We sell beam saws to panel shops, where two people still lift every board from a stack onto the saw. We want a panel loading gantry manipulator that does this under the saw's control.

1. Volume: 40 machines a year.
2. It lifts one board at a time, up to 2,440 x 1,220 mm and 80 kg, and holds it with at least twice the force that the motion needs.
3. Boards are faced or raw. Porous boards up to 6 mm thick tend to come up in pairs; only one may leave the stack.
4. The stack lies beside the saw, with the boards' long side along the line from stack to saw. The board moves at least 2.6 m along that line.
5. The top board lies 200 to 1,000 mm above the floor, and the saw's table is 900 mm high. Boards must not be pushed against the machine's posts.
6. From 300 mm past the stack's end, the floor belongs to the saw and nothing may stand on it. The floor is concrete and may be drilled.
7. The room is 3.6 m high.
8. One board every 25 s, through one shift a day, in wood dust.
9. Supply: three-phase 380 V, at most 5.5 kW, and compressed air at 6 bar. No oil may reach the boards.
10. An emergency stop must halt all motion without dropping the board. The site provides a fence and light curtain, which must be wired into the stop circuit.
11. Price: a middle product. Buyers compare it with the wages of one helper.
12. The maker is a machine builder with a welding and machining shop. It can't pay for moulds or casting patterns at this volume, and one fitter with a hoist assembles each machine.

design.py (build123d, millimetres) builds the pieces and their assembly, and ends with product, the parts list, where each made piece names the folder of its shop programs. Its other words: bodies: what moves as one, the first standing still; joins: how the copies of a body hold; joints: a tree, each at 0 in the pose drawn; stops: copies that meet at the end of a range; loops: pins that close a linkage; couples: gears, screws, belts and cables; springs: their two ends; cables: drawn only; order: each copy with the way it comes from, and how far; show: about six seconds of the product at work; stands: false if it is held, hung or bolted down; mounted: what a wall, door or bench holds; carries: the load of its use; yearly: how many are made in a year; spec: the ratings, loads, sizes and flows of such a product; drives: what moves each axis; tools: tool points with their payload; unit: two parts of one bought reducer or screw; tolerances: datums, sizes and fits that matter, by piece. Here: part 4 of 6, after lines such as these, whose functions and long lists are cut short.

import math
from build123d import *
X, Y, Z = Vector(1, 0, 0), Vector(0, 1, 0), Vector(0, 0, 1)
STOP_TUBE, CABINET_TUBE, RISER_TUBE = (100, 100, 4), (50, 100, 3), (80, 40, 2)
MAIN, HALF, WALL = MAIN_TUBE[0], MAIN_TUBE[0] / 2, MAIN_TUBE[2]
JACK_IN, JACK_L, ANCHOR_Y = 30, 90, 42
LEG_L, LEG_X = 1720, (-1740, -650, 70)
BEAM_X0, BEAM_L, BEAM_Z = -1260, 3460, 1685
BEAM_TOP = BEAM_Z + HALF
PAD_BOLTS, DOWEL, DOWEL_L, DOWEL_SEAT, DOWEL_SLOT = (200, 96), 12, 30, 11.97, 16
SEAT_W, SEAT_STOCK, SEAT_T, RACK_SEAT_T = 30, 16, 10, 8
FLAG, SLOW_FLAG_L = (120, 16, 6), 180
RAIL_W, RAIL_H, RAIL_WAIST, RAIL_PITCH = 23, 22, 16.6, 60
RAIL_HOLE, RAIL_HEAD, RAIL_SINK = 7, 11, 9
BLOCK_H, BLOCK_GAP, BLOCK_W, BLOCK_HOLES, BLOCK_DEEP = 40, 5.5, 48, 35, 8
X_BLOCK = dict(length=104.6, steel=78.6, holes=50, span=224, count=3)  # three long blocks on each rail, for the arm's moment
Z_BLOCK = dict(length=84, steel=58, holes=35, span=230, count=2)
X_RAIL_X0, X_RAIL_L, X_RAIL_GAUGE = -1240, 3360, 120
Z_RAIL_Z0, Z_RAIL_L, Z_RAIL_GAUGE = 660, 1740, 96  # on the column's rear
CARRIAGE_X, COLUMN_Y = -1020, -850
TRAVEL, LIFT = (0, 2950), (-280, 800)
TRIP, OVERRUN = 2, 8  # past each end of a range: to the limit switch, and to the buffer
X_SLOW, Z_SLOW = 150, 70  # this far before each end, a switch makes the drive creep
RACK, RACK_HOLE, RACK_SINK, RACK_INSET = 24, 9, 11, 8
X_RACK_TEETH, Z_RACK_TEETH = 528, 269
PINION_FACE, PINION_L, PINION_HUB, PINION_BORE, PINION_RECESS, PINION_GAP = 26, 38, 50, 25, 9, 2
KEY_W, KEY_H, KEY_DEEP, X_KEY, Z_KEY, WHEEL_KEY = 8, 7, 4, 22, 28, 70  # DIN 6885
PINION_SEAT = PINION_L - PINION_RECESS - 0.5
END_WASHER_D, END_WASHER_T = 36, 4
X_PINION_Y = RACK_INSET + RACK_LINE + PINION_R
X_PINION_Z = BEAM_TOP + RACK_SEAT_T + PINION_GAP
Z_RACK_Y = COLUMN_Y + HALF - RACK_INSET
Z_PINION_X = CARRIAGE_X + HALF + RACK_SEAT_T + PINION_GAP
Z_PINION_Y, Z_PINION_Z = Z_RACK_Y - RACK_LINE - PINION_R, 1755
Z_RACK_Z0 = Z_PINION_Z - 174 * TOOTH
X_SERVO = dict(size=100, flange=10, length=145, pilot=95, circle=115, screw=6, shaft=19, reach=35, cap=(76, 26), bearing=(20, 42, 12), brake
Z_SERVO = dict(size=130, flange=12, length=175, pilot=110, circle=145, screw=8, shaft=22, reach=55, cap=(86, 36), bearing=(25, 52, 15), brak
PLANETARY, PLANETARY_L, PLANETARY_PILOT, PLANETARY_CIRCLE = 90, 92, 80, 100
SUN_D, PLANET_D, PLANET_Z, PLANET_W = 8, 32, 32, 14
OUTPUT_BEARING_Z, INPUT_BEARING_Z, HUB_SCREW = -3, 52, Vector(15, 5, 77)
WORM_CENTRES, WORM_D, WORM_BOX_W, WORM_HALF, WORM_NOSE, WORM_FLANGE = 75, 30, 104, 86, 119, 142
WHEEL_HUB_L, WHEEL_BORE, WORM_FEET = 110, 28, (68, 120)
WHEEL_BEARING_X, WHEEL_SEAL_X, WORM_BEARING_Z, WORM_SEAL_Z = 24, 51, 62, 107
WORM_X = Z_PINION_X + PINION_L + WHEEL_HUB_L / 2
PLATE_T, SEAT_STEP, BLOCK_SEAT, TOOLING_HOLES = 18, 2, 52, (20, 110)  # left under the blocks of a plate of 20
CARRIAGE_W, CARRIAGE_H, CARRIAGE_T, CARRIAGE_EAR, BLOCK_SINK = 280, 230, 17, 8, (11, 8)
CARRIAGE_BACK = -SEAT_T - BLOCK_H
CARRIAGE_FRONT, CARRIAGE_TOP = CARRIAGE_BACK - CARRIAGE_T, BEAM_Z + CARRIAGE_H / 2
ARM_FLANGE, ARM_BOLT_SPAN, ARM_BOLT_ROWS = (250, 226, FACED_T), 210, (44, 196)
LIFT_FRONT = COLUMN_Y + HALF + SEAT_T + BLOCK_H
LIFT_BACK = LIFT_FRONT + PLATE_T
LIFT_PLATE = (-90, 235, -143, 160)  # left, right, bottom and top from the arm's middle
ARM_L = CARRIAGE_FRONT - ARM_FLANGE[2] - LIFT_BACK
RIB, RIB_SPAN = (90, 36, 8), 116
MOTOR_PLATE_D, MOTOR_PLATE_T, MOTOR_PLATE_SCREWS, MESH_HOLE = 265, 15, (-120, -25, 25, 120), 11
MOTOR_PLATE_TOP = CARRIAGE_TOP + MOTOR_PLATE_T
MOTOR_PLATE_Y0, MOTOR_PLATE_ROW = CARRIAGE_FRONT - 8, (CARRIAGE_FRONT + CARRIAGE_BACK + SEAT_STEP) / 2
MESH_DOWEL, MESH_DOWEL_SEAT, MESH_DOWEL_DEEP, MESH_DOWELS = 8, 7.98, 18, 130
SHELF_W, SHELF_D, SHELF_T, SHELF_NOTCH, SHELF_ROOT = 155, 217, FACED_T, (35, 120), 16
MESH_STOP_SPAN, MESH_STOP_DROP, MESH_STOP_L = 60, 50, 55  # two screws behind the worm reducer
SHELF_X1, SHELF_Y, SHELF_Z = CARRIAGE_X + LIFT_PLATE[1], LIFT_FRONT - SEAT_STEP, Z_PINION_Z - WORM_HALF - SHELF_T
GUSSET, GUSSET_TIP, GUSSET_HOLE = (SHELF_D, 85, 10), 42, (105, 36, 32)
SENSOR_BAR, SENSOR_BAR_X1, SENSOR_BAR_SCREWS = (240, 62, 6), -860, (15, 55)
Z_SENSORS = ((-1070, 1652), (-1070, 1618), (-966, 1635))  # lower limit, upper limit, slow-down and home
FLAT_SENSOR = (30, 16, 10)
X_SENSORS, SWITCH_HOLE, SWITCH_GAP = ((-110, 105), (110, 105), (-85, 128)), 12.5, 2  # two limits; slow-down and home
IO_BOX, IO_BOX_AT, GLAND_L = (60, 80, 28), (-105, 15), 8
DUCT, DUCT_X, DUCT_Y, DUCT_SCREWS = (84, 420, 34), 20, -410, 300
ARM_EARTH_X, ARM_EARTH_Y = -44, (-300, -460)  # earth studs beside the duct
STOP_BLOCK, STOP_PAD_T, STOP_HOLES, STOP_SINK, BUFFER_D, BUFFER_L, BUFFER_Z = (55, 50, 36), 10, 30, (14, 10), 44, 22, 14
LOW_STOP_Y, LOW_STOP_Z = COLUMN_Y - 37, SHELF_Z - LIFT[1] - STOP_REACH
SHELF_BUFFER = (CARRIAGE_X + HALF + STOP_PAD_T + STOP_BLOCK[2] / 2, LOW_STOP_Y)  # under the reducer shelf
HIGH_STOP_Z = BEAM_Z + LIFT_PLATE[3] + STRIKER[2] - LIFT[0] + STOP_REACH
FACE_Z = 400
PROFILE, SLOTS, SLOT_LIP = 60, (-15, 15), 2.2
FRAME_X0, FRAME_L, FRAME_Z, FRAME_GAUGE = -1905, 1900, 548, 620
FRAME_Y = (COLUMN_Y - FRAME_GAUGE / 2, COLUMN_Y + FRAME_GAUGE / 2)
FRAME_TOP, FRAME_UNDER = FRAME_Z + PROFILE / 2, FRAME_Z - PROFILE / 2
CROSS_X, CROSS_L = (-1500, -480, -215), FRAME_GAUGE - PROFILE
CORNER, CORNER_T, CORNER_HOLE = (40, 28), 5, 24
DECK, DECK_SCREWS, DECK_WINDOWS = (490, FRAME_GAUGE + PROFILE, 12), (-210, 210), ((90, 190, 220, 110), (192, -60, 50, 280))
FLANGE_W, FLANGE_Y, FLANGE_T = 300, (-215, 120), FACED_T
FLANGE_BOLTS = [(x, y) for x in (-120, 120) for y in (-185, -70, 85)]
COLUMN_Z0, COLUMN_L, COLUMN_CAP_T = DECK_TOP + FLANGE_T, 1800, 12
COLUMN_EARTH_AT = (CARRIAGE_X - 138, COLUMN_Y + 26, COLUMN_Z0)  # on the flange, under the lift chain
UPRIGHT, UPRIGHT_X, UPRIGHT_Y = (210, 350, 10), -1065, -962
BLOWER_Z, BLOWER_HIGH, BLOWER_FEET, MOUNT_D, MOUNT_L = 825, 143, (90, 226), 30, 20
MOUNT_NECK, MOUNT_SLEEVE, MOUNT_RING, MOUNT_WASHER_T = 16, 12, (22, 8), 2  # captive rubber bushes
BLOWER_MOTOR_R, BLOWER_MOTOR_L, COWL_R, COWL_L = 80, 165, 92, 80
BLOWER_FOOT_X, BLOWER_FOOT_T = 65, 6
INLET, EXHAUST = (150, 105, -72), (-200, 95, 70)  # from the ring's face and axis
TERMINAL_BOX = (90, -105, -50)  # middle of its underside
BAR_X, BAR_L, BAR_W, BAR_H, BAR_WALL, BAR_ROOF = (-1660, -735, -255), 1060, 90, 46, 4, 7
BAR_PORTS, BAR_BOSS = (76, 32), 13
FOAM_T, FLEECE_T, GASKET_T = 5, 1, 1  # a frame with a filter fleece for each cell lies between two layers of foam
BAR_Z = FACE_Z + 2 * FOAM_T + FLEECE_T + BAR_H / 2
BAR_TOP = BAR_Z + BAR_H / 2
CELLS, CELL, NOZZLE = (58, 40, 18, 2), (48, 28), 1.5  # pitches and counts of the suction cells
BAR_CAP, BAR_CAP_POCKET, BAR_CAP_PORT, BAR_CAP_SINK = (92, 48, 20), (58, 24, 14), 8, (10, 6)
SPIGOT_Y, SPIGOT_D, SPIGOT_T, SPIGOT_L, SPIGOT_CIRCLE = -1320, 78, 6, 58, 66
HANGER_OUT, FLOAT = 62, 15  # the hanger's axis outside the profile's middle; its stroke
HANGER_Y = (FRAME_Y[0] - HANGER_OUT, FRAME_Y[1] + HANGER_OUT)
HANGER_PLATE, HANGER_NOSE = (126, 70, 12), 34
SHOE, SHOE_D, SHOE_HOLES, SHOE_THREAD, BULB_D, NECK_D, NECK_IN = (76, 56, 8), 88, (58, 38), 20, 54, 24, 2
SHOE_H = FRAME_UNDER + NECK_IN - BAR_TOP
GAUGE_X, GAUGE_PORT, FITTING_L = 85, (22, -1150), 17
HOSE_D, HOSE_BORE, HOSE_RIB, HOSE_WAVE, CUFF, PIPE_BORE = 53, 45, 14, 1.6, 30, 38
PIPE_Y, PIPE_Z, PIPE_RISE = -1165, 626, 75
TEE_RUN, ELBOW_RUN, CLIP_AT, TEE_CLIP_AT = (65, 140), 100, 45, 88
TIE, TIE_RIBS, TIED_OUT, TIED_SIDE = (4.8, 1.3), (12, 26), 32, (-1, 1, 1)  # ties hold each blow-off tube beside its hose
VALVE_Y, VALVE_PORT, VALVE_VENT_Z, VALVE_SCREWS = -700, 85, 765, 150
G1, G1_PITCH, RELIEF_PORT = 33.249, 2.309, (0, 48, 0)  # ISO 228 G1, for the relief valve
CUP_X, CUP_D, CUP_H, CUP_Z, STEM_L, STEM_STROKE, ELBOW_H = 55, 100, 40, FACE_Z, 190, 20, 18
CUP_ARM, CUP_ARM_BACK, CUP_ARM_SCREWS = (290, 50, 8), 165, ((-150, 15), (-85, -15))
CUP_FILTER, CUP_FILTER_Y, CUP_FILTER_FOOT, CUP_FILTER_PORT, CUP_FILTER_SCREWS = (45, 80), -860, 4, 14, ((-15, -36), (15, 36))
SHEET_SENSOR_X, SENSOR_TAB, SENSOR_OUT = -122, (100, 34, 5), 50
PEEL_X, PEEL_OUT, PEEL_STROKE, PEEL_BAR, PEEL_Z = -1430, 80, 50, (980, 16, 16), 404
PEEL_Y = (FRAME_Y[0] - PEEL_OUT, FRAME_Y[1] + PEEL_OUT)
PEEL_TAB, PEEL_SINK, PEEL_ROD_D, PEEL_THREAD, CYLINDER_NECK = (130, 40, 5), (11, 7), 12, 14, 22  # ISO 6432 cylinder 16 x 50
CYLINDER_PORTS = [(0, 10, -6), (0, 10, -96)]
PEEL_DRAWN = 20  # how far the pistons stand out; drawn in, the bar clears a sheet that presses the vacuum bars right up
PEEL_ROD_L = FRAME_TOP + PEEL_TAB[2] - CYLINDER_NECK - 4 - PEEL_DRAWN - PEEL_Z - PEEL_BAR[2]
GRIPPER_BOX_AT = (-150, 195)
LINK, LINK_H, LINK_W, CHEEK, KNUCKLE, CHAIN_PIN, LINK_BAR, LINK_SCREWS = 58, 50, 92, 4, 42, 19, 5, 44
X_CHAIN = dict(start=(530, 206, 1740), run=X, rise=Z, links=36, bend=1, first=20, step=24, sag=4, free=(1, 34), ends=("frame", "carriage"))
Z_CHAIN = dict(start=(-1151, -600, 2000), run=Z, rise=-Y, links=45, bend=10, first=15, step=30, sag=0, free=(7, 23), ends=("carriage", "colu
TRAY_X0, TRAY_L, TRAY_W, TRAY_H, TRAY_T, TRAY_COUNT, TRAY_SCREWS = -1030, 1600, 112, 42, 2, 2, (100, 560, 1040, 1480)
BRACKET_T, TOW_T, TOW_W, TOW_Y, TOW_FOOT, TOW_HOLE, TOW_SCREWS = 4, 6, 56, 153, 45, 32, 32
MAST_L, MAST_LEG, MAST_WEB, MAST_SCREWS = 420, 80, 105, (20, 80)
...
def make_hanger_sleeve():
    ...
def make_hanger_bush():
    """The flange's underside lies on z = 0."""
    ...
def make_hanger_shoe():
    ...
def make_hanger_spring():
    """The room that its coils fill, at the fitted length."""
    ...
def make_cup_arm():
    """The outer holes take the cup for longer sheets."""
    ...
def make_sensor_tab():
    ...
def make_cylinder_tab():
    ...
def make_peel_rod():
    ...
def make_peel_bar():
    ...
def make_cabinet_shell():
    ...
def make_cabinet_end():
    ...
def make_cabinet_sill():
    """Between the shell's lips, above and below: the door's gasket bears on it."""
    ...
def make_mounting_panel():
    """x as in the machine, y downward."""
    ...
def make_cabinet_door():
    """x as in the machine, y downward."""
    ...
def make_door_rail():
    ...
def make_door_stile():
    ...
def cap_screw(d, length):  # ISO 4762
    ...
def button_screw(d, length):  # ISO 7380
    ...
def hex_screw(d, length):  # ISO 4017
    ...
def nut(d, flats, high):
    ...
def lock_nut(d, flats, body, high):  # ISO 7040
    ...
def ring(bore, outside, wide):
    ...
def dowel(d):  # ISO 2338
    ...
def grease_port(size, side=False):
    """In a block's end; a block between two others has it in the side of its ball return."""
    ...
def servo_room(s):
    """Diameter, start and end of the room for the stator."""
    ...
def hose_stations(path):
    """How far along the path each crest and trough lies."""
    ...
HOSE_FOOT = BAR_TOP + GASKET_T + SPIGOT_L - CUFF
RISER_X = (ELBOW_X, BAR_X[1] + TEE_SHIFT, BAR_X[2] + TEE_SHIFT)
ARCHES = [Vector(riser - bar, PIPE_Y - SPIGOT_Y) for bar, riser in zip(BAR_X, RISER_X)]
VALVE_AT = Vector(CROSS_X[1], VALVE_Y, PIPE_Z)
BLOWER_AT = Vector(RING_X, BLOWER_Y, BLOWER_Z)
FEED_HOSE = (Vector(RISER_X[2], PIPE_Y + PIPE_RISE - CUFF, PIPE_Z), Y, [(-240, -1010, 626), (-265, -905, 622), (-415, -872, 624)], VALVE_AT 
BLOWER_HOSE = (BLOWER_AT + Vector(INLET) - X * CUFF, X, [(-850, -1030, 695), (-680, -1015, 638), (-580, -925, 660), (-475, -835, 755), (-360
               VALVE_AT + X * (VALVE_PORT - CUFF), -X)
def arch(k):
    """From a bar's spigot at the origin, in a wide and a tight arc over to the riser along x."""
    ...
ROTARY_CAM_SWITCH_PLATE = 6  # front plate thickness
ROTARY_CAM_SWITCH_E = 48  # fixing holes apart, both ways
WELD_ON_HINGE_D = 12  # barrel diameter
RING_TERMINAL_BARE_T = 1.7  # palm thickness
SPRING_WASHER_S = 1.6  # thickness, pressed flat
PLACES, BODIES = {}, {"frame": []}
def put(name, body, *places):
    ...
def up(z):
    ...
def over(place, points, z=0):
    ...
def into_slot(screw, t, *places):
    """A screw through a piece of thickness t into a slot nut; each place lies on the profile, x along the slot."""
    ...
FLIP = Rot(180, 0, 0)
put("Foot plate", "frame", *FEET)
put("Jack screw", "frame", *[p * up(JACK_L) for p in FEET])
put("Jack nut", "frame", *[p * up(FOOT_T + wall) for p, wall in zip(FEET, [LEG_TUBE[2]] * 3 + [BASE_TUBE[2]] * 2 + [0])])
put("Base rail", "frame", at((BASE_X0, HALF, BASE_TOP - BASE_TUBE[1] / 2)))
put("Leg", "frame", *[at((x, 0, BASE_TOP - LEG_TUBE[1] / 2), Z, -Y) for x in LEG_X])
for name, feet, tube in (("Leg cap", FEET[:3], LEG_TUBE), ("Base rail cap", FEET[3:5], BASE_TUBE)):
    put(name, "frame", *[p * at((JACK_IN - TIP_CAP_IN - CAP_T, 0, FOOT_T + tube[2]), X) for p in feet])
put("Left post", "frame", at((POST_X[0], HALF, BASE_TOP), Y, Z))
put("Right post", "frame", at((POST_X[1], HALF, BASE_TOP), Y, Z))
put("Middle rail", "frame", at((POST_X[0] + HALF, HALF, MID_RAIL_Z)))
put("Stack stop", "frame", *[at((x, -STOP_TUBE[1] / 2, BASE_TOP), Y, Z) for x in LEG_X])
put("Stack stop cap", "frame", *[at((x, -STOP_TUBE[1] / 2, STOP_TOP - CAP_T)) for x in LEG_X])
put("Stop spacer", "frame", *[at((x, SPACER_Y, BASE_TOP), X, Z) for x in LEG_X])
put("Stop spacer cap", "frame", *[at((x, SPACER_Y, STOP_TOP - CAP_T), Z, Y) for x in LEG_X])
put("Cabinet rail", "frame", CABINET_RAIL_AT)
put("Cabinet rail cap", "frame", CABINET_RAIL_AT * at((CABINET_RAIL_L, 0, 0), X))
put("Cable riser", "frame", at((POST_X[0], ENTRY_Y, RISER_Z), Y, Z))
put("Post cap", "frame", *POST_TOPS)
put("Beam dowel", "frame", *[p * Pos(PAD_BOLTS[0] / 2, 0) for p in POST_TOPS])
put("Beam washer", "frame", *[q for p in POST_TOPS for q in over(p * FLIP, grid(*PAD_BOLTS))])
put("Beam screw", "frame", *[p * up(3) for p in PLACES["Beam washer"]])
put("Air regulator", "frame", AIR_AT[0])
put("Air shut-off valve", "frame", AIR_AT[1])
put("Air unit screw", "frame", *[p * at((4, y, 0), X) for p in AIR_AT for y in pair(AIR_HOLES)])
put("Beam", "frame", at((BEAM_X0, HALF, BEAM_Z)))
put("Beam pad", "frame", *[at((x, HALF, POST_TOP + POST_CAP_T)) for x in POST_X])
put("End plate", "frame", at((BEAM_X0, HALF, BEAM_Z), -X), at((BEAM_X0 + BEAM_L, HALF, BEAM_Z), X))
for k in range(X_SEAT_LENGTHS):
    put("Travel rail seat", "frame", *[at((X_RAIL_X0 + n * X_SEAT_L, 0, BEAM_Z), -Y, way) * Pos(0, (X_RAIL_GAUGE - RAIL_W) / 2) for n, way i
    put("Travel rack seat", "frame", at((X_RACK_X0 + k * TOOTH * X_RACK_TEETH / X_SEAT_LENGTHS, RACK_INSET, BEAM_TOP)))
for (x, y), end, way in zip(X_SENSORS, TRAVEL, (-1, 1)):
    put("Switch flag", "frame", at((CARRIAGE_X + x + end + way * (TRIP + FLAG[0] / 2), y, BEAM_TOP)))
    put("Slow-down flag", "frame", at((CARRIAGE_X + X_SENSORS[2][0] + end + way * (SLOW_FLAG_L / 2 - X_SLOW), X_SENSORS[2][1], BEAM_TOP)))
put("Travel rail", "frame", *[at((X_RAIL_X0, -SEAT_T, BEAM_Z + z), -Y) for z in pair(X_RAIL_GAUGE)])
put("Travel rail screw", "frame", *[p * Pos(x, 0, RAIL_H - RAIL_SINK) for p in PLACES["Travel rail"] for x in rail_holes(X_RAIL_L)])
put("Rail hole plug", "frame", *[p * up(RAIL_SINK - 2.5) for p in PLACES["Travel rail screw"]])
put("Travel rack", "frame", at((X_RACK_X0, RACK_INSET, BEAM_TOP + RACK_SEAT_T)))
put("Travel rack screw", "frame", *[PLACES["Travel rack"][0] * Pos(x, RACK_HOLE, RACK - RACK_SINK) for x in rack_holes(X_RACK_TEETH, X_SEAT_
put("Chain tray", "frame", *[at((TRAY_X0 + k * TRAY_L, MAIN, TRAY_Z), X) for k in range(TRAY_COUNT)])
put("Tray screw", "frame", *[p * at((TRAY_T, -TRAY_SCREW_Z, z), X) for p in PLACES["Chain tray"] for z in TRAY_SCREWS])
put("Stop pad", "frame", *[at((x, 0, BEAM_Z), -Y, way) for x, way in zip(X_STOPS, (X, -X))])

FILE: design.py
put("Stop pad", "column", at((CARRIAGE_X, COLUMN_Y + HALF, HIGH_STOP_Z), Y, -Z), at((CARRIAGE_X + HALF, LOW_STOP_Y, LOW_STOP_Z), X, Z))
for body, place in zip(("frame", "frame", "column", "column"), PLACES["Stop pad"]):
    put("Stop block", body, place * up(STOP_PAD_T))
    put("Stop screw", body, *over(place, grid(STOP_HOLES, STOP_HOLES), STOP_PAD_T + STOP_BLOCK[2] - STOP_SINK[1]))
for body, place in zip(("frame", "frame", "column"), PLACES["Stop block"]):
    put("Buffer", body, place * at((STOP_BLOCK[0] / 2, 0, BUFFER_Z), X))
put("Buffer", "carriage", at((*SHELF_BUFFER, SHELF_Z), -Z))

# ---- Carriage
ARM_ROOT = Vector(CARRIAGE_X, LIFT_BACK + ARM_L, BEAM_Z)
ARM_FLANGE_AT = at((CARRIAGE_X, CARRIAGE_FRONT, BEAM_Z), -Y)
put("Carriage plate", "carriage", at((CARRIAGE_X, CARRIAGE_BACK, BEAM_Z), -Y))
put("Arm flange", "carriage", ARM_FLANGE_AT)
put("Arm dowel", "carriage", *over(ARM_FLANGE_AT, [(x, 0) for x in pair(ARM_BOLT_SPAN)], -CARRIAGE_T))
put("Arm screw", "carriage", *over(ARM_FLANGE_AT, ARM_BOLTS, ARM_FLANGE[2]))
put("Arm", "carriage", at((CARRIAGE_X, LIFT_BACK, BEAM_Z), Z, Y))
put("Lift plate", "carriage", at((CARRIAGE_X, LIFT_BACK, BEAM_Z), -Y))
put("Rib", "carriage", *[at(ARM_ROOT + out * HALF + out.cross(Y) * s, out.cross(Y), -Y) for out in (X, Z, -X, -Z) for s in pair(RIB_SPAN)])
put("Striker", "carriage", *[at(ARM_FLANGE_AT.position + way * CARRIAGE_W / 2, way, Y) for way in (-X, X)], at((CARRIAGE_X, LIFT_BACK, BEAM_Z + LIFT_PLATE[3]), Z, -Y))
put("Reducer shelf", "carriage", at((SHELF_X1, SHELF_Y, SHELF_Z)))
put("Shelf gusset", "carriage", at((SHELF_X1 - GUSSET[2], SHELF_Y, SHELF_Z), X, -Y))
# Each block is turned with its grease nipple outward
put("Travel block", "carriage", *[at((CARRIAGE_X + x, -SEAT_T, BEAM_Z + z), -Y, X * (x or z)) for x, z in block_places(X_BLOCK, X_RAIL_GAUGE)])
put("Lift block", "carriage", *[at((CARRIAGE_X + x, LIFT_FRONT - BLOCK_H, BEAM_Z + z), Y, Z * z) for z, x in block_places(Z_BLOCK, Z_RAIL_GAUGE)])
BLOCK_SEALS = {}
for axis, guide, grip in (("Travel", X_BLOCK, CARRIAGE_T - BLOCK_SINK[1]), ("Lift", Z_BLOCK, PLATE_T)):
    for k, place in enumerate(PLACES[f"{axis} block"]):
        middle = 0 < k % guide["count"] < guide["count"] - 1
        put("Middle block seals" if middle else f"{axis} block seals", "carriage", place)
        BLOCK_SEALS[f"{axis} block-{k + 1}"] = BODIES["carriage"][-1]
        put("Angled grease nipple" if middle else "Grease nipple", "carriage", place * grease_port(guide, middle))
        put(f"{axis} block screw", "carriage", *over(place, grid(guide["holes"], BLOCK_HOLES), BLOCK_H + grip))

MOTOR_PLATE_AT = at((CARRIAGE_X, 0, CARRIAGE_TOP))
put("Motor plate", "carriage", MOTOR_PLATE_AT)
put("Motor plate washer", "carriage", *over(MOTOR_PLATE_AT, [(x, MOTOR_PLATE_ROW) for x in MOTOR_PLATE_SCREWS], MOTOR_PLATE_T))
put("Motor plate screw", "carriage", *[p * up(1.6) for p in PLACES["Motor plate washer"]])
put("Motor plate dowel", "carriage", *over(MOTOR_PLATE_AT, [(x, MOTOR_PLATE_ROW) for x in pair(MESH_DOWELS)], MOTOR_PLATE_T - DOWEL_L))
put("Travel limit switch", "carriage", *over(MOTOR_PLATE_AT, X_SENSORS, BEAM_TOP + FLAG[2] + SWITCH_GAP - CARRIAGE_TOP))
put("Travel switch nut", "carriage", *over(MOTOR_PLATE_AT, X_SENSORS, MOTOR_PLATE_T), *[p * FLIP for p in over(MOTOR_PLATE_AT, X_SENSORS)])
put("Carriage junction box", "carriage", MOTOR_PLATE_AT * Pos(*IO_BOX_AT, MOTOR_PLATE_T))
SENSOR_BAR_Y = SHELF_Y - SHELF_D
put("Sensor bar", "carriage", at((SENSOR_BAR_X1, SENSOR_BAR_Y, SHELF_Z + SHELF_T), -Y))
put("Sensor bar screw", "carriage", *over(PLACES["Sensor bar"][0], [(-x, -SHELF_T / 2) for x in SENSOR_BAR_SCREWS], SENSOR_BAR[2]))
put("Lift limit switch", "carriage", *[at((x, SENSOR_BAR_Y, z), Y) for x, z in Z_SENSORS])
put("Lift switch screw", "carriage", *[p * FLIP * Pos(x, 0, SENSOR_BAR[2]) for p in PLACES["Lift limit switch"] for x in pair(FLAT_SENSOR[1])])
DUCT_AT = at((CARRIAGE_X + DUCT_X, DUCT_Y, BEAM_TOP))
put("Arm duct", "carriage", DUCT_AT)
put("Arm duct lid", "carriage", DUCT_AT)
put("Duct screw", "carriage", *[DUCT_AT * Pos(0, y, 2) for y in pair(DUCT_SCREWS)])

# ---- Drives
PLANETARY_AT = at((CARRIAGE_X, X_PINION_Y, MOTOR_PLATE_TOP), Z, -X)
put("Planetary housing", "carriage", PLANETARY_AT)
put("Planetary output bearing", "carriage", PLANETARY_AT * up(OUTPUT_BEARING_Z))
put("Planetary input bearing", "carriage", PLANETARY_AT * up(INPUT_BEARING_Z))
put("Planet carrier", "travel pinion", PLANETARY_AT)
put("Planet", "travel pinion", *[PLANETARY_AT * up(PLANET_Z + 0.3) * p for p in PolarLocations((SUN_D + PLANET_D) / 2, 3)])  # they also spin on their pins
put("Sun shaft", "travel rotor", PLANETARY_AT)
put("Hub screw", "travel rotor", PLANETARY_AT * at(HUB_SCREW, Y))
put("Planetary screw", "carriage", *over(PLANETARY_AT * FLIP, on_circle(PLANETARY_CIRCLE), MOTOR_PLATE_T))
WORM_BOX_AT = at((WORM_X, Z_PINION_Y, Z_PINION_Z))
WORM_AT = WORM_BOX_AT * Pos(0, -WORM_CENTRES)
put("Worm reducer housing", "carriage", WORM_BOX_AT)
put("Wheel bearing", "carriage", *[WORM_BOX_AT * at(way * WHEEL_BEARING_X, way) for way in (-X, X)])
put("Wheel seal", "carriage", *[WORM_BOX_AT * at(way * WHEEL_SEAL_X, -way) for way in (-X, X)])
put("Worm bearing", "carriage", *[WORM_AT * at(way * WORM_BEARING_Z, way) for way in (-Z, Z)])
put("Worm seal", "carriage", WORM_AT * up(WORM_SEAL_Z) * FLIP)
put("Worm wheel", "lift pinion", WORM_BOX_AT * at((0, 0, 0), X))
put("Worm", "lift rotor", WORM_AT)
put("Worm reducer washer", "carriage", *over(WORM_BOX_AT * FLIP, grid(*WORM_FEET), WORM_HALF + SHELF_T))
put("Worm reducer screw", "carriage", *[p * up(1.6) for p in PLACES["Worm reducer washer"]])
# The reducer is pushed against two locked screws, which keep the setting of the mesh
put("Mesh stop screw", "carriage", *[at((x, Z_PINION_Y + WORM_HALF + MESH_STOP_L, z), Y) for x, z in MESH_STOPS])
put("Mesh stop nut", "carriage", *[at((x, LIFT_BACK, z), Y) for x, z in MESH_STOPS])
X_SERVO_AT, Z_SERVO_AT = PLANETARY_AT * at((0, 0, PLANETARY_L), Z, -Y), WORM_AT * up(WORM_FLANGE)

X_PINION_AT, Z_PINION_AT = at((CARRIAGE_X, X_PINION_Y, X_PINION_Z), Z, -X), at((Z_PINION_X, Z_PINION_Y, Z_PINION_Z), X)
for axis, s, motor, pinion in (("Travel", X_SERVO, X_SERVO_AT, X_PINION_AT), ("Lift", Z_SERVO, Z_SERVO_AT, Z_PINION_AT)):
    put(f"{axis} motor case", "carriage", motor)
    put(f"{axis} motor stator", "carriage", motor)
    put(f"{axis} motor brake", "carriage", motor * up(servo_room(s)[2] + 4))
    put(f"{axis} motor rotor", f"{axis.lower()} rotor", motor)
    put(f"{axis} motor bearing", "carriage", motor * up(4), motor * up(s["length"] - 4 - s["bearing"][2]))
    put(f"{axis} motor encoder", "carriage", motor * up(s["length"]))
    put(f"{axis} motor cap", "carriage", motor * up(s["length"]))
    put(f"{axis} motor screw", "carriage", *over(motor, on_circle(s["circle"]), s["flange"]))
    put(f"{axis} pinion", f"{axis.lower()} pinion", pinion)
    put("Shaft end disc", f"{axis.lower()} pinion", pinion * up(PINION_RECESS) * FLIP)
put("Lift shaft", "lift pinion", Z_PINION_AT * up(PINION_L - PINION_SEAT))
put("Travel pinion key", "travel pinion", X_PINION_AT * Pos(PINION_BORE / 2 - KEY_DEEP, 0, PINION_L - PINION_SEAT / 2))
put("Lift pinion key", "lift pinion", PLACES["Lift shaft"][0] * Pos(PINION_BORE / 2 - KEY_DEEP, 0, Z_KEY / 2))
put("Wheel key", "lift pinion", Z_PINION_AT * Pos(WHEEL_BORE / 2 - KEY_DEEP, 0, PINION_L + WHEEL_HUB_L / 2))
put("Shaft end disc", "lift pinion", Z_PINION_AT * up(PINION_L + WHEEL_HUB_L))
for body, place in zip(("travel pinion", "lift pinion", "lift pinion"), PLACES["Shaft end disc"]):
    put("Shaft end screw, thread lock", body, place * up(END_WASHER_T))

# ---- Column
COLUMN_FOOT = Vector(CARRIAGE_X, COLUMN_Y, COLUMN_Z0)
DECK_AT = at((CARRIAGE_X, COLUMN_Y, FRAME_TOP))
put("Column", "column", at(COLUMN_FOOT, Y, Z))
put("Column cap", "column", at(COLUMN_FOOT + Z * COLUMN_L))
put("Column flange", "column", DECK_AT * up(DECK[2]))
put("Blower upright", "column", at((UPRIGHT_X, UPRIGHT_Y, COLUMN_Z0), -Y))
put("Rib", "column", *[at(COLUMN_FOOT + out * HALF, Z.cross(out), Z) for out in (-X, X, Y)], *[at((UPRIGHT_X + x, UPRIGHT_Y - UPRIGHT[2], COLUMN_Z0), -X, -Y) for x in pair(BLOWER_FEET[0])])
put("Lift rail seat", "column", *[at((CARRIAGE_X, COLUMN_Y + HALF, z), Y, way) * Pos(0, (Z_RAIL_GAUGE - RAIL_W) / 2) for z, way in ((Z_RAIL_Z0 + Z_RAIL_L, -Z), (Z_RAIL_Z0, Z))])
put("Lift rack seat", "column", at((CARRIAGE_X + HALF, Z_RACK_Y, Z_RACK_Z0), X, Z))
for sensors, past in ((Z_SENSORS[:2], TRIP), (Z_SENSORS[2:] * 2, -Z_SLOW)):
    put("Switch flag", "column", *[at((x, COLUMN_Y - HALF, z - end - way * (past + FLAG[0] / 2)), -Y, Z) for (x, z), end, way in zip(sensors, LIFT, (-1, 1))])
put("Lift rail", "column", *[at((CARRIAGE_X + x, COLUMN_Y + HALF + SEAT_T, Z_RAIL_Z0), Y, Z) for x in pair(Z_RAIL_GAUGE)])
put("Lift rail screw", "column", *[p * Pos(x, 0, RAIL_H - RAIL_SINK) for p in PLACES["Lift rail"] for x in rail_holes(Z_RAIL_L)])
put("Lift rack", "column", at((CARRIAGE_X + HALF + RACK_SEAT_T, Z_RACK_Y, Z_RACK_Z0), X, Z))
put("Lift rack screw", "column", *[PLACES["Lift rack"][0] * Pos(x, RACK_HOLE, RACK - RACK_SINK) for x in rack_holes(Z_RACK_TEETH)])

# ---- Gripper frame
put("Long profile", "column", *[at((FRAME_X0, y, FRAME_Z)) for y in FRAME_Y])
put("Cross profile", "column", *[at((x, COLUMN_Y - CROSS_L / 2, FRAME_Z), Z, Y) for x in CROSS_X])
put("Profile cap", "column", *[at((x, y, FRAME_Z), way) for y in FRAME_Y for x, way in ((FRAME_X0, -X), (FRAME_X0 + FRAME_L, X))])
put("Corner bracket", "column", *[at(Vector(x, COLUMN_Y, FRAME_Z + SLOTS[1]) + u * PROFILE / 2 - v * CROSS_L / 2, u.cross(v), u) for x in CROSS_X for u in (-X, X) for v in (-Y, Y)])
into_slot("Corner screw", CORNER_T, *[p * q for p in PLACES["Corner bracket"] for q in (at(X * CORNER_HOLE, Y), at(Y * CORNER_HOLE, X))])
put("Deck", "column", DECK_AT)
into_slot("Deck screw", DECK[2], *over(DECK_AT, DECK_HOLES))
put("Flange screw", "column", *over(DECK_AT, FLANGE_BOLTS, DECK[2] + FLANGE_T))
put("Flange washer", "column", *[p * FLIP for p in over(DECK_AT, FLANGE_BOLTS)])
put("Flange nut", "column", *[p * up(2.5) for p in PLACES["Flange washer"]])
put("Gripper junction box", "column", DECK_AT * Pos(*GRIPPER_BOX_AT, DECK[2]))
for body, place in zip(("carriage", "column"), PLACES["Carriage junction box"] + PLACES["Gripper junction box"]):
    put("Junction box screw", body, *[place * Pos(0, y, 4) for y in pair(IO_BOX[1] + 16)])

# ---- Vacuum bars
BARS = ("left bar", "middle bar", "right bar")
for body, x in zip(BARS, BAR_X):
    put("Vacuum bar", body, at((x, COLUMN_Y, BAR_Z), Z, Y))
    put("Suction foam", body, *[at((x, COLUMN_Y, FACE_Z + z), Z, Y) for z in (FOAM_T + FLEECE_T, 0)])
    put("Fleece frame", body, at((x, COLUMN_Y, FACE_Z + FOAM_T), Z, Y))
    put("Filter fleece", body, *[PLACES["Fleece frame"][-1] * cell for cell in GridLocations(*CELLS).local_locations])
    for inward, port in ((Y, "Blow-off fitting"), (-Y, "Port plug")):
        cap = at(Vector(x, COLUMN_Y, BAR_Z) - inward * (BAR_L / 2 + GASKET_T + BAR_CAP[2]), inward, Z.cross(inward))
        put("Bar cap", body, cap)
        put("Bar gasket", body, cap * up(BAR_CAP[2]))
        put("Bar cap screw", body, *over(cap * FLIP, grid(*BAR_PORTS), -BAR_CAP_SINK[1]))
        put(port, body, cap * at((0, BAR_CAP[1] / 2, BAR_CAP[2] - BAR_CAP_PORT), Y))
    spigot = at((x, SPIGOT_Y, BAR_TOP + GASKET_T))
    put("Spigot gasket", body, spigot * up(-GASKET_T))
    put("Hose spigot", body, spigot)
    put("Spigot screw, thread sealant", body, *over(spigot, on_circle(SPIGOT_CIRCLE), SPIGOT_T))
    put("Gauge fitting", body, at((x + GAUGE_PORT[0], GAUGE_PORT[1], BAR_TOP)))
    gauge = Vector(x + GAUGE_X, FRAME_Y[0] - PROFILE / 2, FRAME_Z + SLOTS[1])
    put("Vacuum gauge", "column", at(gauge))
    into_slot("Gauge screw", 4, at(gauge, -Y))
    for y, inward in zip(HANGER_Y, (Y, -Y)):
        shoe, sleeve = at((x, y, BAR_TOP)), at((x, y, FRAME_UNDER))
        put("Hanger shoe", body, shoe)
        put("Shoe screw, thread sealant", body, *over(shoe, grid(*SHOE_HOLES), SHOE[2]))
        put("Hanger rod", body, shoe * up(SHOE_H))
        put("Hanger spring", "column", sleeve * up(NECK_IN))
        put("Hanger sleeve", "column", sleeve)
        put("Hanger bush", "column", sleeve * up(BUSH_SEAT))
        put("Hanger plate", "column", at((x, y, FRAME_TOP), Z, inward))
        put("Sleeve set screw", "column", PLACES["Hanger plate"][-1] * at((-HANGER_NOSE, 0, HANGER_PLATE[2] / 2), -X))
        into_slot("Hanger screw", HANGER_PLATE[2], *[at(Vector(x, y, FRAME_TOP) + inward * (HANGER_OUT + s)) for s in SLOTS])

# ---- Cups, sheet sensors and peel bar
CUPS = ("front cup", "rear cup")
for body, y, peel_y, out, elbow in zip(CUPS, FRAME_Y, PEEL_Y, (-Y, Y), (-Y, X)):
    arm = at((CUP_X, y, FRAME_TOP))
    put("Cup arm", "column", arm)
    into_slot("Cup arm screw", CUP_ARM[2], *over(arm, CUP_ARM_SCREWS))
    put("Stem sleeve", "column", arm)
    put("Stem nut", "column", arm * up(CUP_ARM[2]))
    put("Stem", body, at((CUP_X, y, CUP_Z + CUP_H)))
    put("Stem elbow", body, at((CUP_X, y, CUP_Z + CUP_H + STEM_L), Z, elbow))
    put("Suction cup", body, at((CUP_X, y, CUP_Z)))
    tab = at((SHEET_SENSOR_X, y, FRAME_UNDER), -Z, Y)
    put("Sensor tab", "column", tab)
    into_slot("Tab screw, thread lock", SENSOR_TAB[2], *[at((SHEET_SENSOR_X, y + s, FRAME_UNDER), -Z) for s in SLOTS])
    put("Sheet sensor", "column", tab * Pos(SENSOR_OUT, 0, -10))
    put("Sheet sensor nut", "column", tab * Pos(SENSOR_OUT, 0, SENSOR_TAB[2]), tab * Pos(SENSOR_OUT, 0) * FLIP)
    put("Cylinder tab", "column", at((PEEL_X, y, FRAME_TOP), Z, out))
    into_slot("Tab screw, thread lock", PEEL_TAB[2], *[at((PEEL_X, y + s, FRAME_TOP)) for s in SLOTS])
    cylinder, rod = at((PEEL_X, peel_y, FRAME_TOP + PEEL_TAB[2]), -Z, Y), at((PEEL_X, peel_y, PEEL_Z + PEEL_BAR[2]))
    put("Peel cylinder", "column", cylinder)
    put("Cylinder nut", "column", cylinder * up(PEEL_TAB[2]))
    put("Cylinder fitting", "column", *[cylinder * at(port, Y) for port in CYLINDER_PORTS])
    put("Peel piston", "peel bar", cylinder * up(PEEL_DRAWN))
    put("Peel rod", "peel bar", rod)
    put("Peel rod nut", "peel bar", rod * up(PEEL_ROD_L + 3.2) * FLIP)
    put("Peel bar screw", "peel bar", rod * FLIP * up(PEEL_BAR[2] - PEEL_SINK[1]))
put("Peel bar", "peel bar", at((PEEL_X, COLUMN_Y, PEEL_Z), Z, Y))
CUP_FILTER_AT = at((CROSS_X[2], CUP_FILTER_Y, FRAME_TOP))
put("Cup filter", "column", CUP_FILTER_AT)
into_slot("Cup filter screw", CUP_FILTER_FOOT, *[p * Rot(0, 0, 90) for p in over(CUP_FILTER_AT, CUP_FILTER_SCREWS)])

# ---- Blower, valve and hoses
put("Blower casing", "column", at(BLOWER_AT))
put("Blower impeller", "column", at(BLOWER_AT, X))  # it turns with its motor
put("Blower motor", "column", at(BLOWER_AT))
put("Blower box plug", "column", at(BLOWER_AT + Vector(TERMINAL_BOX[0], -BLOWER_MOTOR_R - 52, 0), -Y))
put("Blower cowl", "column", at(BLOWER_AT + X * BLOWER_MOTOR_L, X))
put("Blower silencer", "column", at(BLOWER_AT + Vector(EXHAUST) + Z * 70))
MOUNT_GRIP = MOUNT_L + BLOWER_FOOT_T + MOUNT_RING[1]
for name, out in (("Mount bush", 0), ("Mount sleeve", 0), ("Mount ring", MOUNT_L + BLOWER_FOOT_T), ("Mount washer", MOUNT_GRIP), ("Blower screw, thread lock", MOUNT_GRIP + MOUNT_WASHER_T)):
    put(name, "column", *[at((x, UPRIGHT_Y - UPRIGHT[2] - out, z), -Y) for x, z in BLOWER_STUDS])
put("Vacuum valve", "column", at(VALVE_AT))
put("Relief valve", "column", at(VALVE_AT + Vector(RELIEF_PORT), Y))
put("Pilot valves", "column", at(VALVE_AT + Vector(0, -48, 60)))
put("Vent filter", "column", at((CROSS_X[1] - 62, VALVE_Y, VALVE_VENT_Z), -X))
into_slot("Valve screw", 6, *[at((CROSS_X[1] + x, VALVE_Y + y, FRAME_TOP), Z, Y) for x, y in grid(2 * SLOTS[1], VALVE_SCREWS + 60)])
FITTINGS = ("Hose elbow", "Hose tee", "Hose corner tee")  # the corner tee's port for the cups' tube isn't drawn
for name, x, clip in zip(FITTINGS, RISER_X, (CLIP_AT, TEE_CLIP_AT, -CLIP_AT)):
    put(name, "column", at((x, PIPE_Y, PIPE_Z)))
    put("Pipe clip", "column", at((x + clip, PIPE_Y, PIPE_Z)))
    into_slot("Clip screw", 4, at((x + clip, FRAME_Y[0] + PROFILE / 2, FRAME_Z + SLOTS[1]), Y))
RUNS = [(RISER_X[0] + ELBOW_RUN - CUFF, RISER_X[1] - TEE_RUN[0] + CUFF), (RISER_X[1] + TEE_RUN[1] - CUFF, RISER_X[2] - ELBOW_RUN + CUFF)]
HOSE_ENDS = []  # hose, what it is pushed on, where it ends, and the way into the hose
for k, (name, (x0, x1)) in enumerate(zip(("Left manifold hose", "Right manifold hose"), RUNS)):
    put(name, "column", at((x0, PIPE_Y, PIPE_Z)))
    HOSE_ENDS += [(f"{name}-1", f"{FITTINGS[k]}-1", Vector(x0, PIPE_Y, PIPE_Z), X), (f"{name}-1", f"{FITTINGS[k + 1]}-1", Vector(x1, PIPE_Y, PIPE_Z), -X)]
for k, copy in enumerate(("Long bar hose-1", "Bar hose-1", "Bar hose-2")):
    foot = Vector(BAR_X[k], SPIGOT_Y, HOSE_FOOT)
    put(copy[:-2], "column", at(foot, Z, ARCHES[k]))
    path = at(foot, Z, ARCHES[k]) * arch(k)
    put("Cable tie", "column", *[at(path @ t, path % t, ARCHES[k].cross(Z) * TIED_SIDE[k]) for t in [hose_stations(path)[2 * rib] / path.length for rib in TIE_RIBS]])
    HOSE_ENDS += [(copy, f"Hose spigot-{k + 1}", foot, Z), (copy, f"{FITTINGS[k]}-1", Vector(RISER_X[k], PIPE_Y, PIPE_Z + PIPE_RISE - CUFF), Z)]
for name, source, (start, out, _, end, into) in (("Feed hose", "Hose corner tee-1", FEED_HOSE), ("Blower hose", "Blower casing-1", BLOWER_HOSE)):
    put(name, "column", at(start))
    HOSE_ENDS += [(f"{name}-1", source, start, out), (f"{name}-1", "Vacuum valve-1", end, -into)]
put("Hose clamp", "column", *[at(end + way * CUFF / 2, way, -X if way == Z else -Y if end.Y == PIPE_Y else -Z if end.Z > PIPE_Z + 1 else Z) for _, _, end, way in HOSE_ENDS])

# ---- Drag chains: every link is hinged, but only those that the bend runs through are bodies of their own
CHAINS = {"travel": (X_CHAIN, X_LINKS), "lift": (Z_CHAIN, Z_LINKS)}
LINK_COPIES = {axis: [] for axis in CHAINS}


def link_body(axis, k):
    chain = CHAINS[axis][0]
    return chain["ends"][0] if k < chain["free"][0] else chain["ends"][1] if k > chain["free"][1] else f"{axis} chain {k}"


for axis, (chain, links) in CHAINS.items():
    for k, place in enumerate(links):
        body, last = link_body(axis, k), k == len(links) - 1
        name = "Drag chain tow end" if last and axis == "travel" else "Drag chain anchor" if last or k == 0 else "Drag chain link"
        put(name, body, place)
        LINK_COPIES[axis].append(BODIES[body][-1:])
        if not last:
            put("Drag chain pins", body, place)
            LINK_COPIES[axis][-1] += BODIES[body][-1:]
        if name != "Drag chain link":
            floor = over(place * FLIP if "tow" in name else place, [(LINK / 2, y) for y in pair(LINK_SCREWS)], -LINK_H / 2)
            put("Chain screw", body, *[p * up(LINK_BAR) for p in floor])
            put("Chain nut", body, *[p * FLIP * up(TRAY_T if body == "frame" else TOW_T if "tow" in name else BRACKET_T) for p in floor])
put("Tow bracket", "carriage", at((TOW_AT.X - TOW_W / 2, TOW_Y, MOTOR_PLATE_TOP), X))
put("Chain mast", "carriage", at((CARRIAGE_X - HALF, MAST_AT.Y, MAST_Z0)))
put("Chain tail bracket", "column", at((CARRIAGE_X - HALF, TAIL_AT.Y, TAIL_AT.Z - TAIL_W / 2)))
put("Tow screw, thread lock", "carriage", *[at((TOW_AT.X + x, TOW_Y - TOW_HOLE, MOTOR_PLATE_TOP + TOW_T)) for x in pair(TOW_SCREWS)])
put("Bracket screw, thread lock", "carriage", *[PLACES["Chain mast"][0] * at((-BRACKET_T, MAST_LEG * 0.6, z), -X) for z in MAST_SCREWS])

# ---- Cabinet
SHELL_AT = at((CABINET_X, 0, CABINET_Z0))
PANEL_AT = SHELL_AT * at((0, STANDOFF_L + PANEL[2], CABINET[2] / 2), Y)
DOOR_AT = SHELL_AT * at((0, CABINET[1] + DOOR_GAP + DOOR_T, CABINET[2] / 2), Y)
ENTRY_AT = SHELL_AT * at((CABINET[0] / 2, ENTRY_Y, ENTRY_Z), X)
put("Cabinet shell", "frame", SHELL_AT)
put("Cabinet end", "frame", SHELL_AT * up(-SHEET_T), SHELL_AT * up(CABINET[2]))
put("Cabinet screw", "frame", *[SHELL_AT * at((CABINET[0] / 2 - SHEET_T, y, z), -X) for y, z in CABINET_SIDE_SCREWS])
put("Cabinet back screw", "frame", *[SHELL_AT * at((x, SHEET_T, z), Y) for x, z in CABINET_BACK_SCREWS])
put("Cabinet sill", "frame", *[SHELL_AT * at((0, CABINET[1] - SHEET_T, CABINET[2] / 2 + z), Y) for z in pair(CABINET[2] - SILL_H)])
put("Blanking plug", "frame", SHELL_AT * at((BLANK_AT[0], 0, BLANK_AT[1]), -Y))
WALL_AT = {name: SHELL_AT * at((-CABINET[0] / 2, SOCKET_Y, z), -X) for name, z in SOCKETS.items()}
for part, z in (("shell", 0), ("insert", 0), ("contacts", 0), ("nut", 2 - SHEET_T)):
    put(f"Socket {part}", "frame", WALL_AT["guard"] * up(z), WALL_AT["saw"] * up(z))
put("Stop cable gland", "frame", WALL_AT["stop station"])
put("Gland nut", "frame", WALL_AT["stop station"] * FLIP * up(SHEET_T))
put("Cable entry", "frame", ENTRY_AT)
put("Cable grommets", "frame", ENTRY_AT)
put("Entry screw", "frame", *[ENTRY_AT * Pos(0, y, 8) for y in pair(ENTRY_SCREWS)])
put("Entry nut", "frame", *[ENTRY_AT * FLIP * Pos(0, y, SHEET_T) for y in pair(ENTRY_SCREWS)])
put("Standoff", "frame", *over(PANEL_AT, grid(*PANEL_SCREWS), -PANEL[2] - STANDOFF_L))
put("Mounting panel", "frame", PANEL_AT * up(-PANEL[2]))
put("Panel screw", "frame", *over(PANEL_AT, grid(*PANEL_SCREWS)))
put("DIN rail", "frame", *over(PANEL_AT, [(0, -z) for z in DIN_Z]))
put("DIN rail screw", "frame", *[p * Pos(x, 0, 1) for p in PLACES["DIN rail"] for x in pair(DIN_SCREWS)])
for name, (x, _) in DRIVE_UNITS.items():
    put(name, "frame", PANEL_AT * Pos(x, -DRIVE_Z))
    put("Drive screw, thread lock", "frame", *[PANEL_AT * Pos(x, z - DRIVE_Z, 3) for z in pair(DRIVE_SCREWS)])
for name, (x, row, _) in DIN_UNITS.items():
    put(name, "frame", PANEL_AT * Pos(x, -DIN_Z[row]))
put("Cabinet door", "door", DOOR_AT * up(-DOOR_T))
put("Door gasket", "door", *PLACES["Cabinet door"])
put("Door rail", "door", *over(DOOR_AT, [(0, z) for z in pair(DOOR_STILE_L + DOOR_TUBE[0])], -DOOR_T - DOOR_TUBE[1] / 2))
put("Door stile", "door", *[DOOR_AT * at((x, 0, -DOOR_T - DOOR_TUBE[1] / 2), Z, Y) for x in DOOR_STILE_X])
DOOR_UNITS = {"Touch panel": TOUCH_AT, "Filter fan": FAN_AT, "Outlet grille": GRILLE_AT, "Lock body": LOCK_AT,
              **{f"Emergency stop {part}": STOP_BUTTON_AT for part in ("body", "nut", "contacts")}, **{f"Main switch {part}": ISOLATOR_AT for part in ("plate", "body")}}
for name, (x, z) in DOOR_UNITS.items():
    put(name, "door", DOOR_AT * Pos(x, -z))
put("Emergency stop head", "stop button", *PLACES["Emergency stop body"])
put("Main switch knob", "main switch", *PLACES["Main switch plate"])
put("Main switch screw", "door", *over(PLACES["Main switch plate"][0], grid(ROTARY_CAM_SWITCH_E, ROTARY_CAM_SWITCH_E), ROTARY_CAM_SWITCH_PLATE - 2.5))
put("Lock nut", "door", PLACES["Lock body"][0] * FLIP * up(DOOR_T))
put("Lock cam", "lock", PLACES["Lock body"][0])
HINGES = [SHELL_AT * at((HINGE_IN - CABINET[0] / 2, CABINET[1], z), Y, -X) for z in HINGE_Z]
DOOR_AXIS = HINGES[0] * up(WELD_ON_HINGE_D / 2)
put("Hinge pin half", "frame", *HINGES)
put("Hinge ring", "frame", *HINGES)
put("Hinge door half", "door", *HINGES)

# ---- Stop station and pendant
STATION_AT, PENDANT_PLACE = at((LEG_X[0] - STOP_TUBE[0] / 2, -STOP_TUBE[1] / 2, STATION_Z), -X), at(PENDANT_AT, Y, -X)
put("Stop station", "frame", STATION_AT)
put("Stop station screw", "frame", *[STATION_AT * Pos(0, y, 4) for y in pair(STATION_SCREWS)])
put("Stop station head", "station button", STATION_AT * up(STATION[2]))
put("Pendant", "frame", PENDANT_PLACE)
put("Pendant magnet", "frame", *over(PENDANT_PLACE, [(0, y) for y in pair(MAGNET_SPAN)]))
put("Pendant stop head", "pendant button", PENDANT_PLACE * Pos(0, PENDANT_STOP, PENDANT[2]))

# ---- Earth points: door, cabinet floor, stand, two on the arm, column
EARTH_POINTS = [("door", DOOR_AT * at((DOOR_EARTH_AT[0], -DOOR_EARTH_AT[1], -DOOR_T), -Z, Y), "Earth nut"), ("frame", SHELL_AT * at(FLOOR_EARTH_AT, Z, -Y), "Earth nut"), ("frame", at(POST_EARTH_AT, Y, Z), "Earth screw"),
                *[("carriage", at((CARRIAGE_X + ARM_EARTH_X, y, BEAM_TOP), Z, way), "Earth nut") for y, way in zip(ARM_EARTH_Y, (Y, -Y))], ("column", at(COLUMN_EARTH_AT), "Earth nut")]
for body, place, top in EARTH_POINTS:
    if top == "Earth nut":
        put("Earth stud", body, place)
    for name, t in (("Earth washer", 1.6), ("Earth lug", RING_TERMINAL_BARE_T), ("Earth lock washer", SPRING_WASHER_S), (top, 0)):
        put(name, body, place)
        place = place * up(t)


def copies(name, shape):
    return [place * shape for place in PLACES[name]]


if __name__ == "__main__":
    assembly = Compound(children=[
        *copies("Foot plate", make_foot_plate()),  # Foot plate
        *copies("Base rail", make_base_rail()),  # Base rail
        *copies("Leg", make_leg()),  # Leg
        *copies("Leg cap", make_leg_cap()),  # Leg cap
        *copies("Base rail cap", make_base_rail_cap()),  # Base rail cap
        *copies("Left post", make_left_post()),  # Left post
        *copies("Right post", make_right_post()),  # Right post
        *copies("Middle rail", make_middle_rail()),  # Middle rail
        *copies("Stack stop", make_stack_stop()),  # Stack stop
        *copies("Stack stop cap", make_stack_stop_cap()),  # Stack stop cap
        *copies("Stop spacer", make_stop_spacer()),  # Stop spacer
        *copies("Stop spacer cap", make_stop_spacer_cap()),  # Stop spacer cap
        *copies("Cabinet rail", make_cabinet_rail()),  # Cabinet rail
        *copies("Cabinet rail cap", make_cabinet_rail_cap()),  # Cabinet rail cap
        *copies("Cable riser", make_cable_riser()),  # Cable riser
        *copies("Post cap", make_post_cap()),  # Post cap
        *copies("Beam", make_beam()),  # Beam
        *copies("Beam pad", make_beam_pad()),  # Beam pad
        *copies("End plate", make_end_plate()),  # End plate
        *copies("Travel rail seat", make_travel_rail_seat()),  # Travel rail seat
        *copies("Travel rack seat", make_travel_rack_seat()),  # Travel rack seat
        *copies("Switch flag", make_switch_flag()),  # Switch flag
        *copies("Slow-down flag", make_slow_down_flag()),  # Slow-down flag
        *copies("Stop pad", make_stop_pad()),  # Stop pad
        *copies("Stop block", make_stop_block()),  # Stop block
        *copies("Carriage plate", make_carriage_plate()),  # Carriage plate
        *copies("Arm flange", make_arm_flange()),  # Arm flange
        *copies("Arm", make_arm()),  # Arm
        *copies("Lift plate", make_lift_plate()),  # Lift plate
        *copies("Rib", make_rib()),  # Rib
        *copies("Striker", make_striker()),  # Striker
        *copies("Reducer shelf", make_reducer_shelf()),  # Reducer shelf
        *copies("Shelf gusset", make_shelf_gusset()),  # Shelf gusset
        *copies("Motor plate", make_motor_plate()),  # Motor plate
        *copies("Sensor bar", make_sensor_bar()),  # Sensor bar
        *copies("Column", make_column()),  # Column
        *copies("Column cap", make_column_cap()),  # Column cap
        *copies("Column flange", make_column_flange()),  # Column flange
        *copies("Blower upright", make_blower_upright()),  # Blower upright
        *copies("Lift rail seat", make_lift_rail_seat()),  # Lift rail seat
        *copies("Lift rack seat", make_lift_rack_seat()),  # Lift rack seat
        *copies("Tow bracket", make_tow_bracket()),  # Tow bracket
        *copies("Chain tail bracket", make_chain_tail_bracket()),  # Chain tail bracket
        *copies("Chain mast", make_chain_mast()),  # Chain mast
        *copies("Chain tray", make_chain_tray()),  # Chain tray
        *copies("Cabinet shell", make_cabinet_shell()),  # Cabinet shell
        *copies("Cabinet end", make_cabinet_end()),  # Cabinet end
        *copies("Cabinet sill", make_cabinet_sill()),  # Cabinet sill
        *copies("Cabinet door", make_cabinet_door()),  # Cabinet door
        *copies("Door rail", make_door_rail()),  # Door rail
        *copies("Door stile", make_door_stile()),  # Door stile
        *copies("Mounting panel", make_mounting_panel()),  # Mounting panel
        *copies("Lift shaft", make_lift_shaft()),  # Lift shaft
        *copies("Shaft end disc", make_shaft_end_disc()),  # Shaft end disc
        *copies("Deck", make_deck()),  # Deck
        *copies("Long profile", make_long_profile()),  # Long profile
        *copies("Cross profile", make_cross_profile()),  # Cross profile
        *copies("Vacuum bar", make_vacuum_bar()),  # Vacuum bar
        *copies("Suction foam", make_suction_foam()),  # Suction foam
        *copies("Fleece frame", make_fleece_frame()),  # Fleece frame
        *copies("Filter fleece", make_filter_fleece()),  # Filter fleece
        *copies("Bar gasket", make_bar_gasket()),  # Bar gasket
        *copies("Spigot gasket", make_spigot_gasket()),  # Spigot gasket
        *copies("Bar cap", make_bar_cap()),  # Bar cap
        *copies("Hose spigot", make_hose_spigot()),  # Hose spigot
        *copies("Hanger shoe", make_hanger_shoe()),  # Hanger shoe
        *copies("Hanger plate", make_hanger_plate()),  # Hanger plate
        *copies("Hanger sleeve", make_hanger_sleeve()),  # Hanger sleeve
        *copies("Hanger bush", make_hanger_bush()),  # Hanger bush
        *copies("Hanger spring", make_hanger_spring()),  # Hanger spring
        *copies("Cup arm", make_cup_arm()),  # Cup arm
        *copies("Sensor tab", make_sensor_tab()),  # Sensor tab
        *copies("Cylinder tab", make_cylinder_tab()),  # Cylinder tab
        *copies("Peel rod", make_peel_rod()),  # Peel rod
        *copies("Peel bar", make_peel_bar()),  # Peel bar
        *copies("Jack screw", hex_screw(16, JACK_L)),  # Jack screw
        *copies("Jack nut", nut(16, 24, 14.8)),  # Jack nut
        *copies("Beam dowel", dowel(DOWEL)),  # Beam dowel
        *copies("Arm dowel", dowel(DOWEL)),  # Arm dowel
        *copies("Motor plate dowel", dowel(MESH_DOWEL)),  # Motor plate dowel
        *copies("Beam washer", ring(17, 30, 3)),  # Beam washer
        *copies("Motor plate washer", ring(8.4, 16, 1.6)),  # Motor plate washer
        *copies("Worm reducer washer", ring(8.4, 16, 1.6)),  # Worm reducer washer
        *copies("Flange washer", ring(13, 24, 2.5)),  # Flange washer
        *copies("Flange nut", lock_nut(12, 18, 10.8, 14.4)),  # Flange nut
        *copies("Mesh stop nut", nut(8, 13, 6.8)),  # Mesh stop nut
        *copies("Travel switch nut", nut(12, 18, 6)),  # Travel switch nut
        *copies("Stem nut", nut(20, 30, 10)),  # Stem nut
        *copies("Cylinder nut", nut(16, 24, 8)),  # Cylinder nut
        *copies("Peel rod nut", nut(6, 10, 3.2)),  # Peel rod nut
        *copies("Chain nut", lock_nut(6, 10, 5.2, 7)),  # Chain nut
        *copies("Entry nut", lock_nut(6, 10, 5.2, 7)),  # Entry nut
        *copies("Standoff", ring(6, 8.7, STANDOFF_L)),  # Standoff
        *copies("Beam screw", cap_screw(16, 35)),  # Beam screw
        *copies("Flange screw", cap_screw(12, 50)),  # Flange screw
        *copies("Arm screw", cap_screw(12, 35)),  # Arm screw
        *copies("Mesh stop screw", hex_screw(8, MESH_STOP_L)),  # Mesh stop screw
        *copies("Blower screw, thread lock", cap_screw(8, 45)),  # Blower screw, thread lock
        *copies("Stop screw", cap_screw(8, 35)),  # Stop screw
        *copies("Motor plate screw", cap_screw(8, 30)),  # Motor plate screw
        *copies("Worm reducer screw", cap_screw(8, 30)),  # Worm reducer screw
        *copies("Lift motor screw", cap_screw(8, 25)),  # Lift motor screw
        *copies("Shaft end screw, thread lock", button_screw(8, 20)),  # Shaft end screw, thread lock
        *copies("Travel block screw", cap_screw(6, 16)),  # Travel block screw
        *copies("Lift block screw", cap_screw(6, 25)),  # Lift block screw
        *copies("Planetary screw", cap_screw(6, 25)),  # Planetary screw
        *copies("Travel rail screw", cap_screw(6, 20)),  # Travel rail screw
        *copies("Travel rack screw", cap_screw(6, 20)),  # Travel rack screw
        *copies("Lift rail screw", cap_screw(6, 20)),  # Lift rail screw
        *copies("Lift rack screw", cap_screw(6, 20)),  # Lift rack screw
        *copies("Deck screw", cap_screw(6, 20)),  # Deck screw
        *copies("Hanger screw", cap_screw(6, 20)),  # Hanger screw
        *copies("Peel bar screw", cap_screw(6, 20)),  # Peel bar screw
        *copies("Chain screw", cap_screw(6, 20)),  # Chain screw
        *copies("Entry screw", cap_screw(6, 20)),  # Entry screw
        *copies("Sensor bar screw", cap_screw(6, 16)),  # Sensor bar screw
        *copies("Cup arm screw", cap_screw(6, 16)),  # Cup arm screw
        *copies("Tow screw, thread lock", cap_screw(6, 16)),  # Tow screw, thread lock
        *copies("Valve screw", cap_screw(6, 14)),  # Valve screw
        *copies("Air unit screw", cap_screw(6, 12)),  # Air unit screw
        *copies("Tray screw", cap_screw(6, 12)),  # Tray screw
        *copies("Corner screw", cap_screw(6, 12)),  # Corner screw
        *copies("Junction box screw", cap_screw(6, 12)),  # Junction box screw
        *copies("Gauge screw", cap_screw(6, 12)),  # Gauge screw
        *copies("Tab screw, thread lock", cap_screw(6, 12)),  # Tab screw, thread lock
        *copies("Clip screw", cap_screw(6, 12)),  # Clip screw
        *copies("Cup filter screw", cap_screw(6, 12)),  # Cup filter screw
        *copies("Bracket screw, thread lock", cap_screw(6, 12)),  # Bracket screw, thread lock
        *copies("Panel screw", cap_screw(6, 12)),  # Panel screw
        *copies("Cabinet screw", cap_screw(6, 12)),  # Cabinet screw
        *copies("Duct screw", cap_screw(6, 12)),  # Duct screw
        *copies("Earth screw", cap_screw(6, 12)),  # Earth screw
        *copies("Bar cap screw", cap_screw(5, 25)),  # Bar cap screw
        *copies("Travel motor screw", cap_screw(6, 20)),  # Travel motor screw
        *copies("Shoe screw, thread sealant", cap_screw(5, 16)),  # Shoe screw, thread sealant
        *copies("Spigot screw, thread sealant", cap_screw(5, 16)),  # Spigot screw, thread sealant
        *copies("Hub screw", cap_screw(5, 16)),  # Hub screw
        *copies("Drive screw, thread lock", cap_screw(5, 10)),  # Drive screw, thread lock
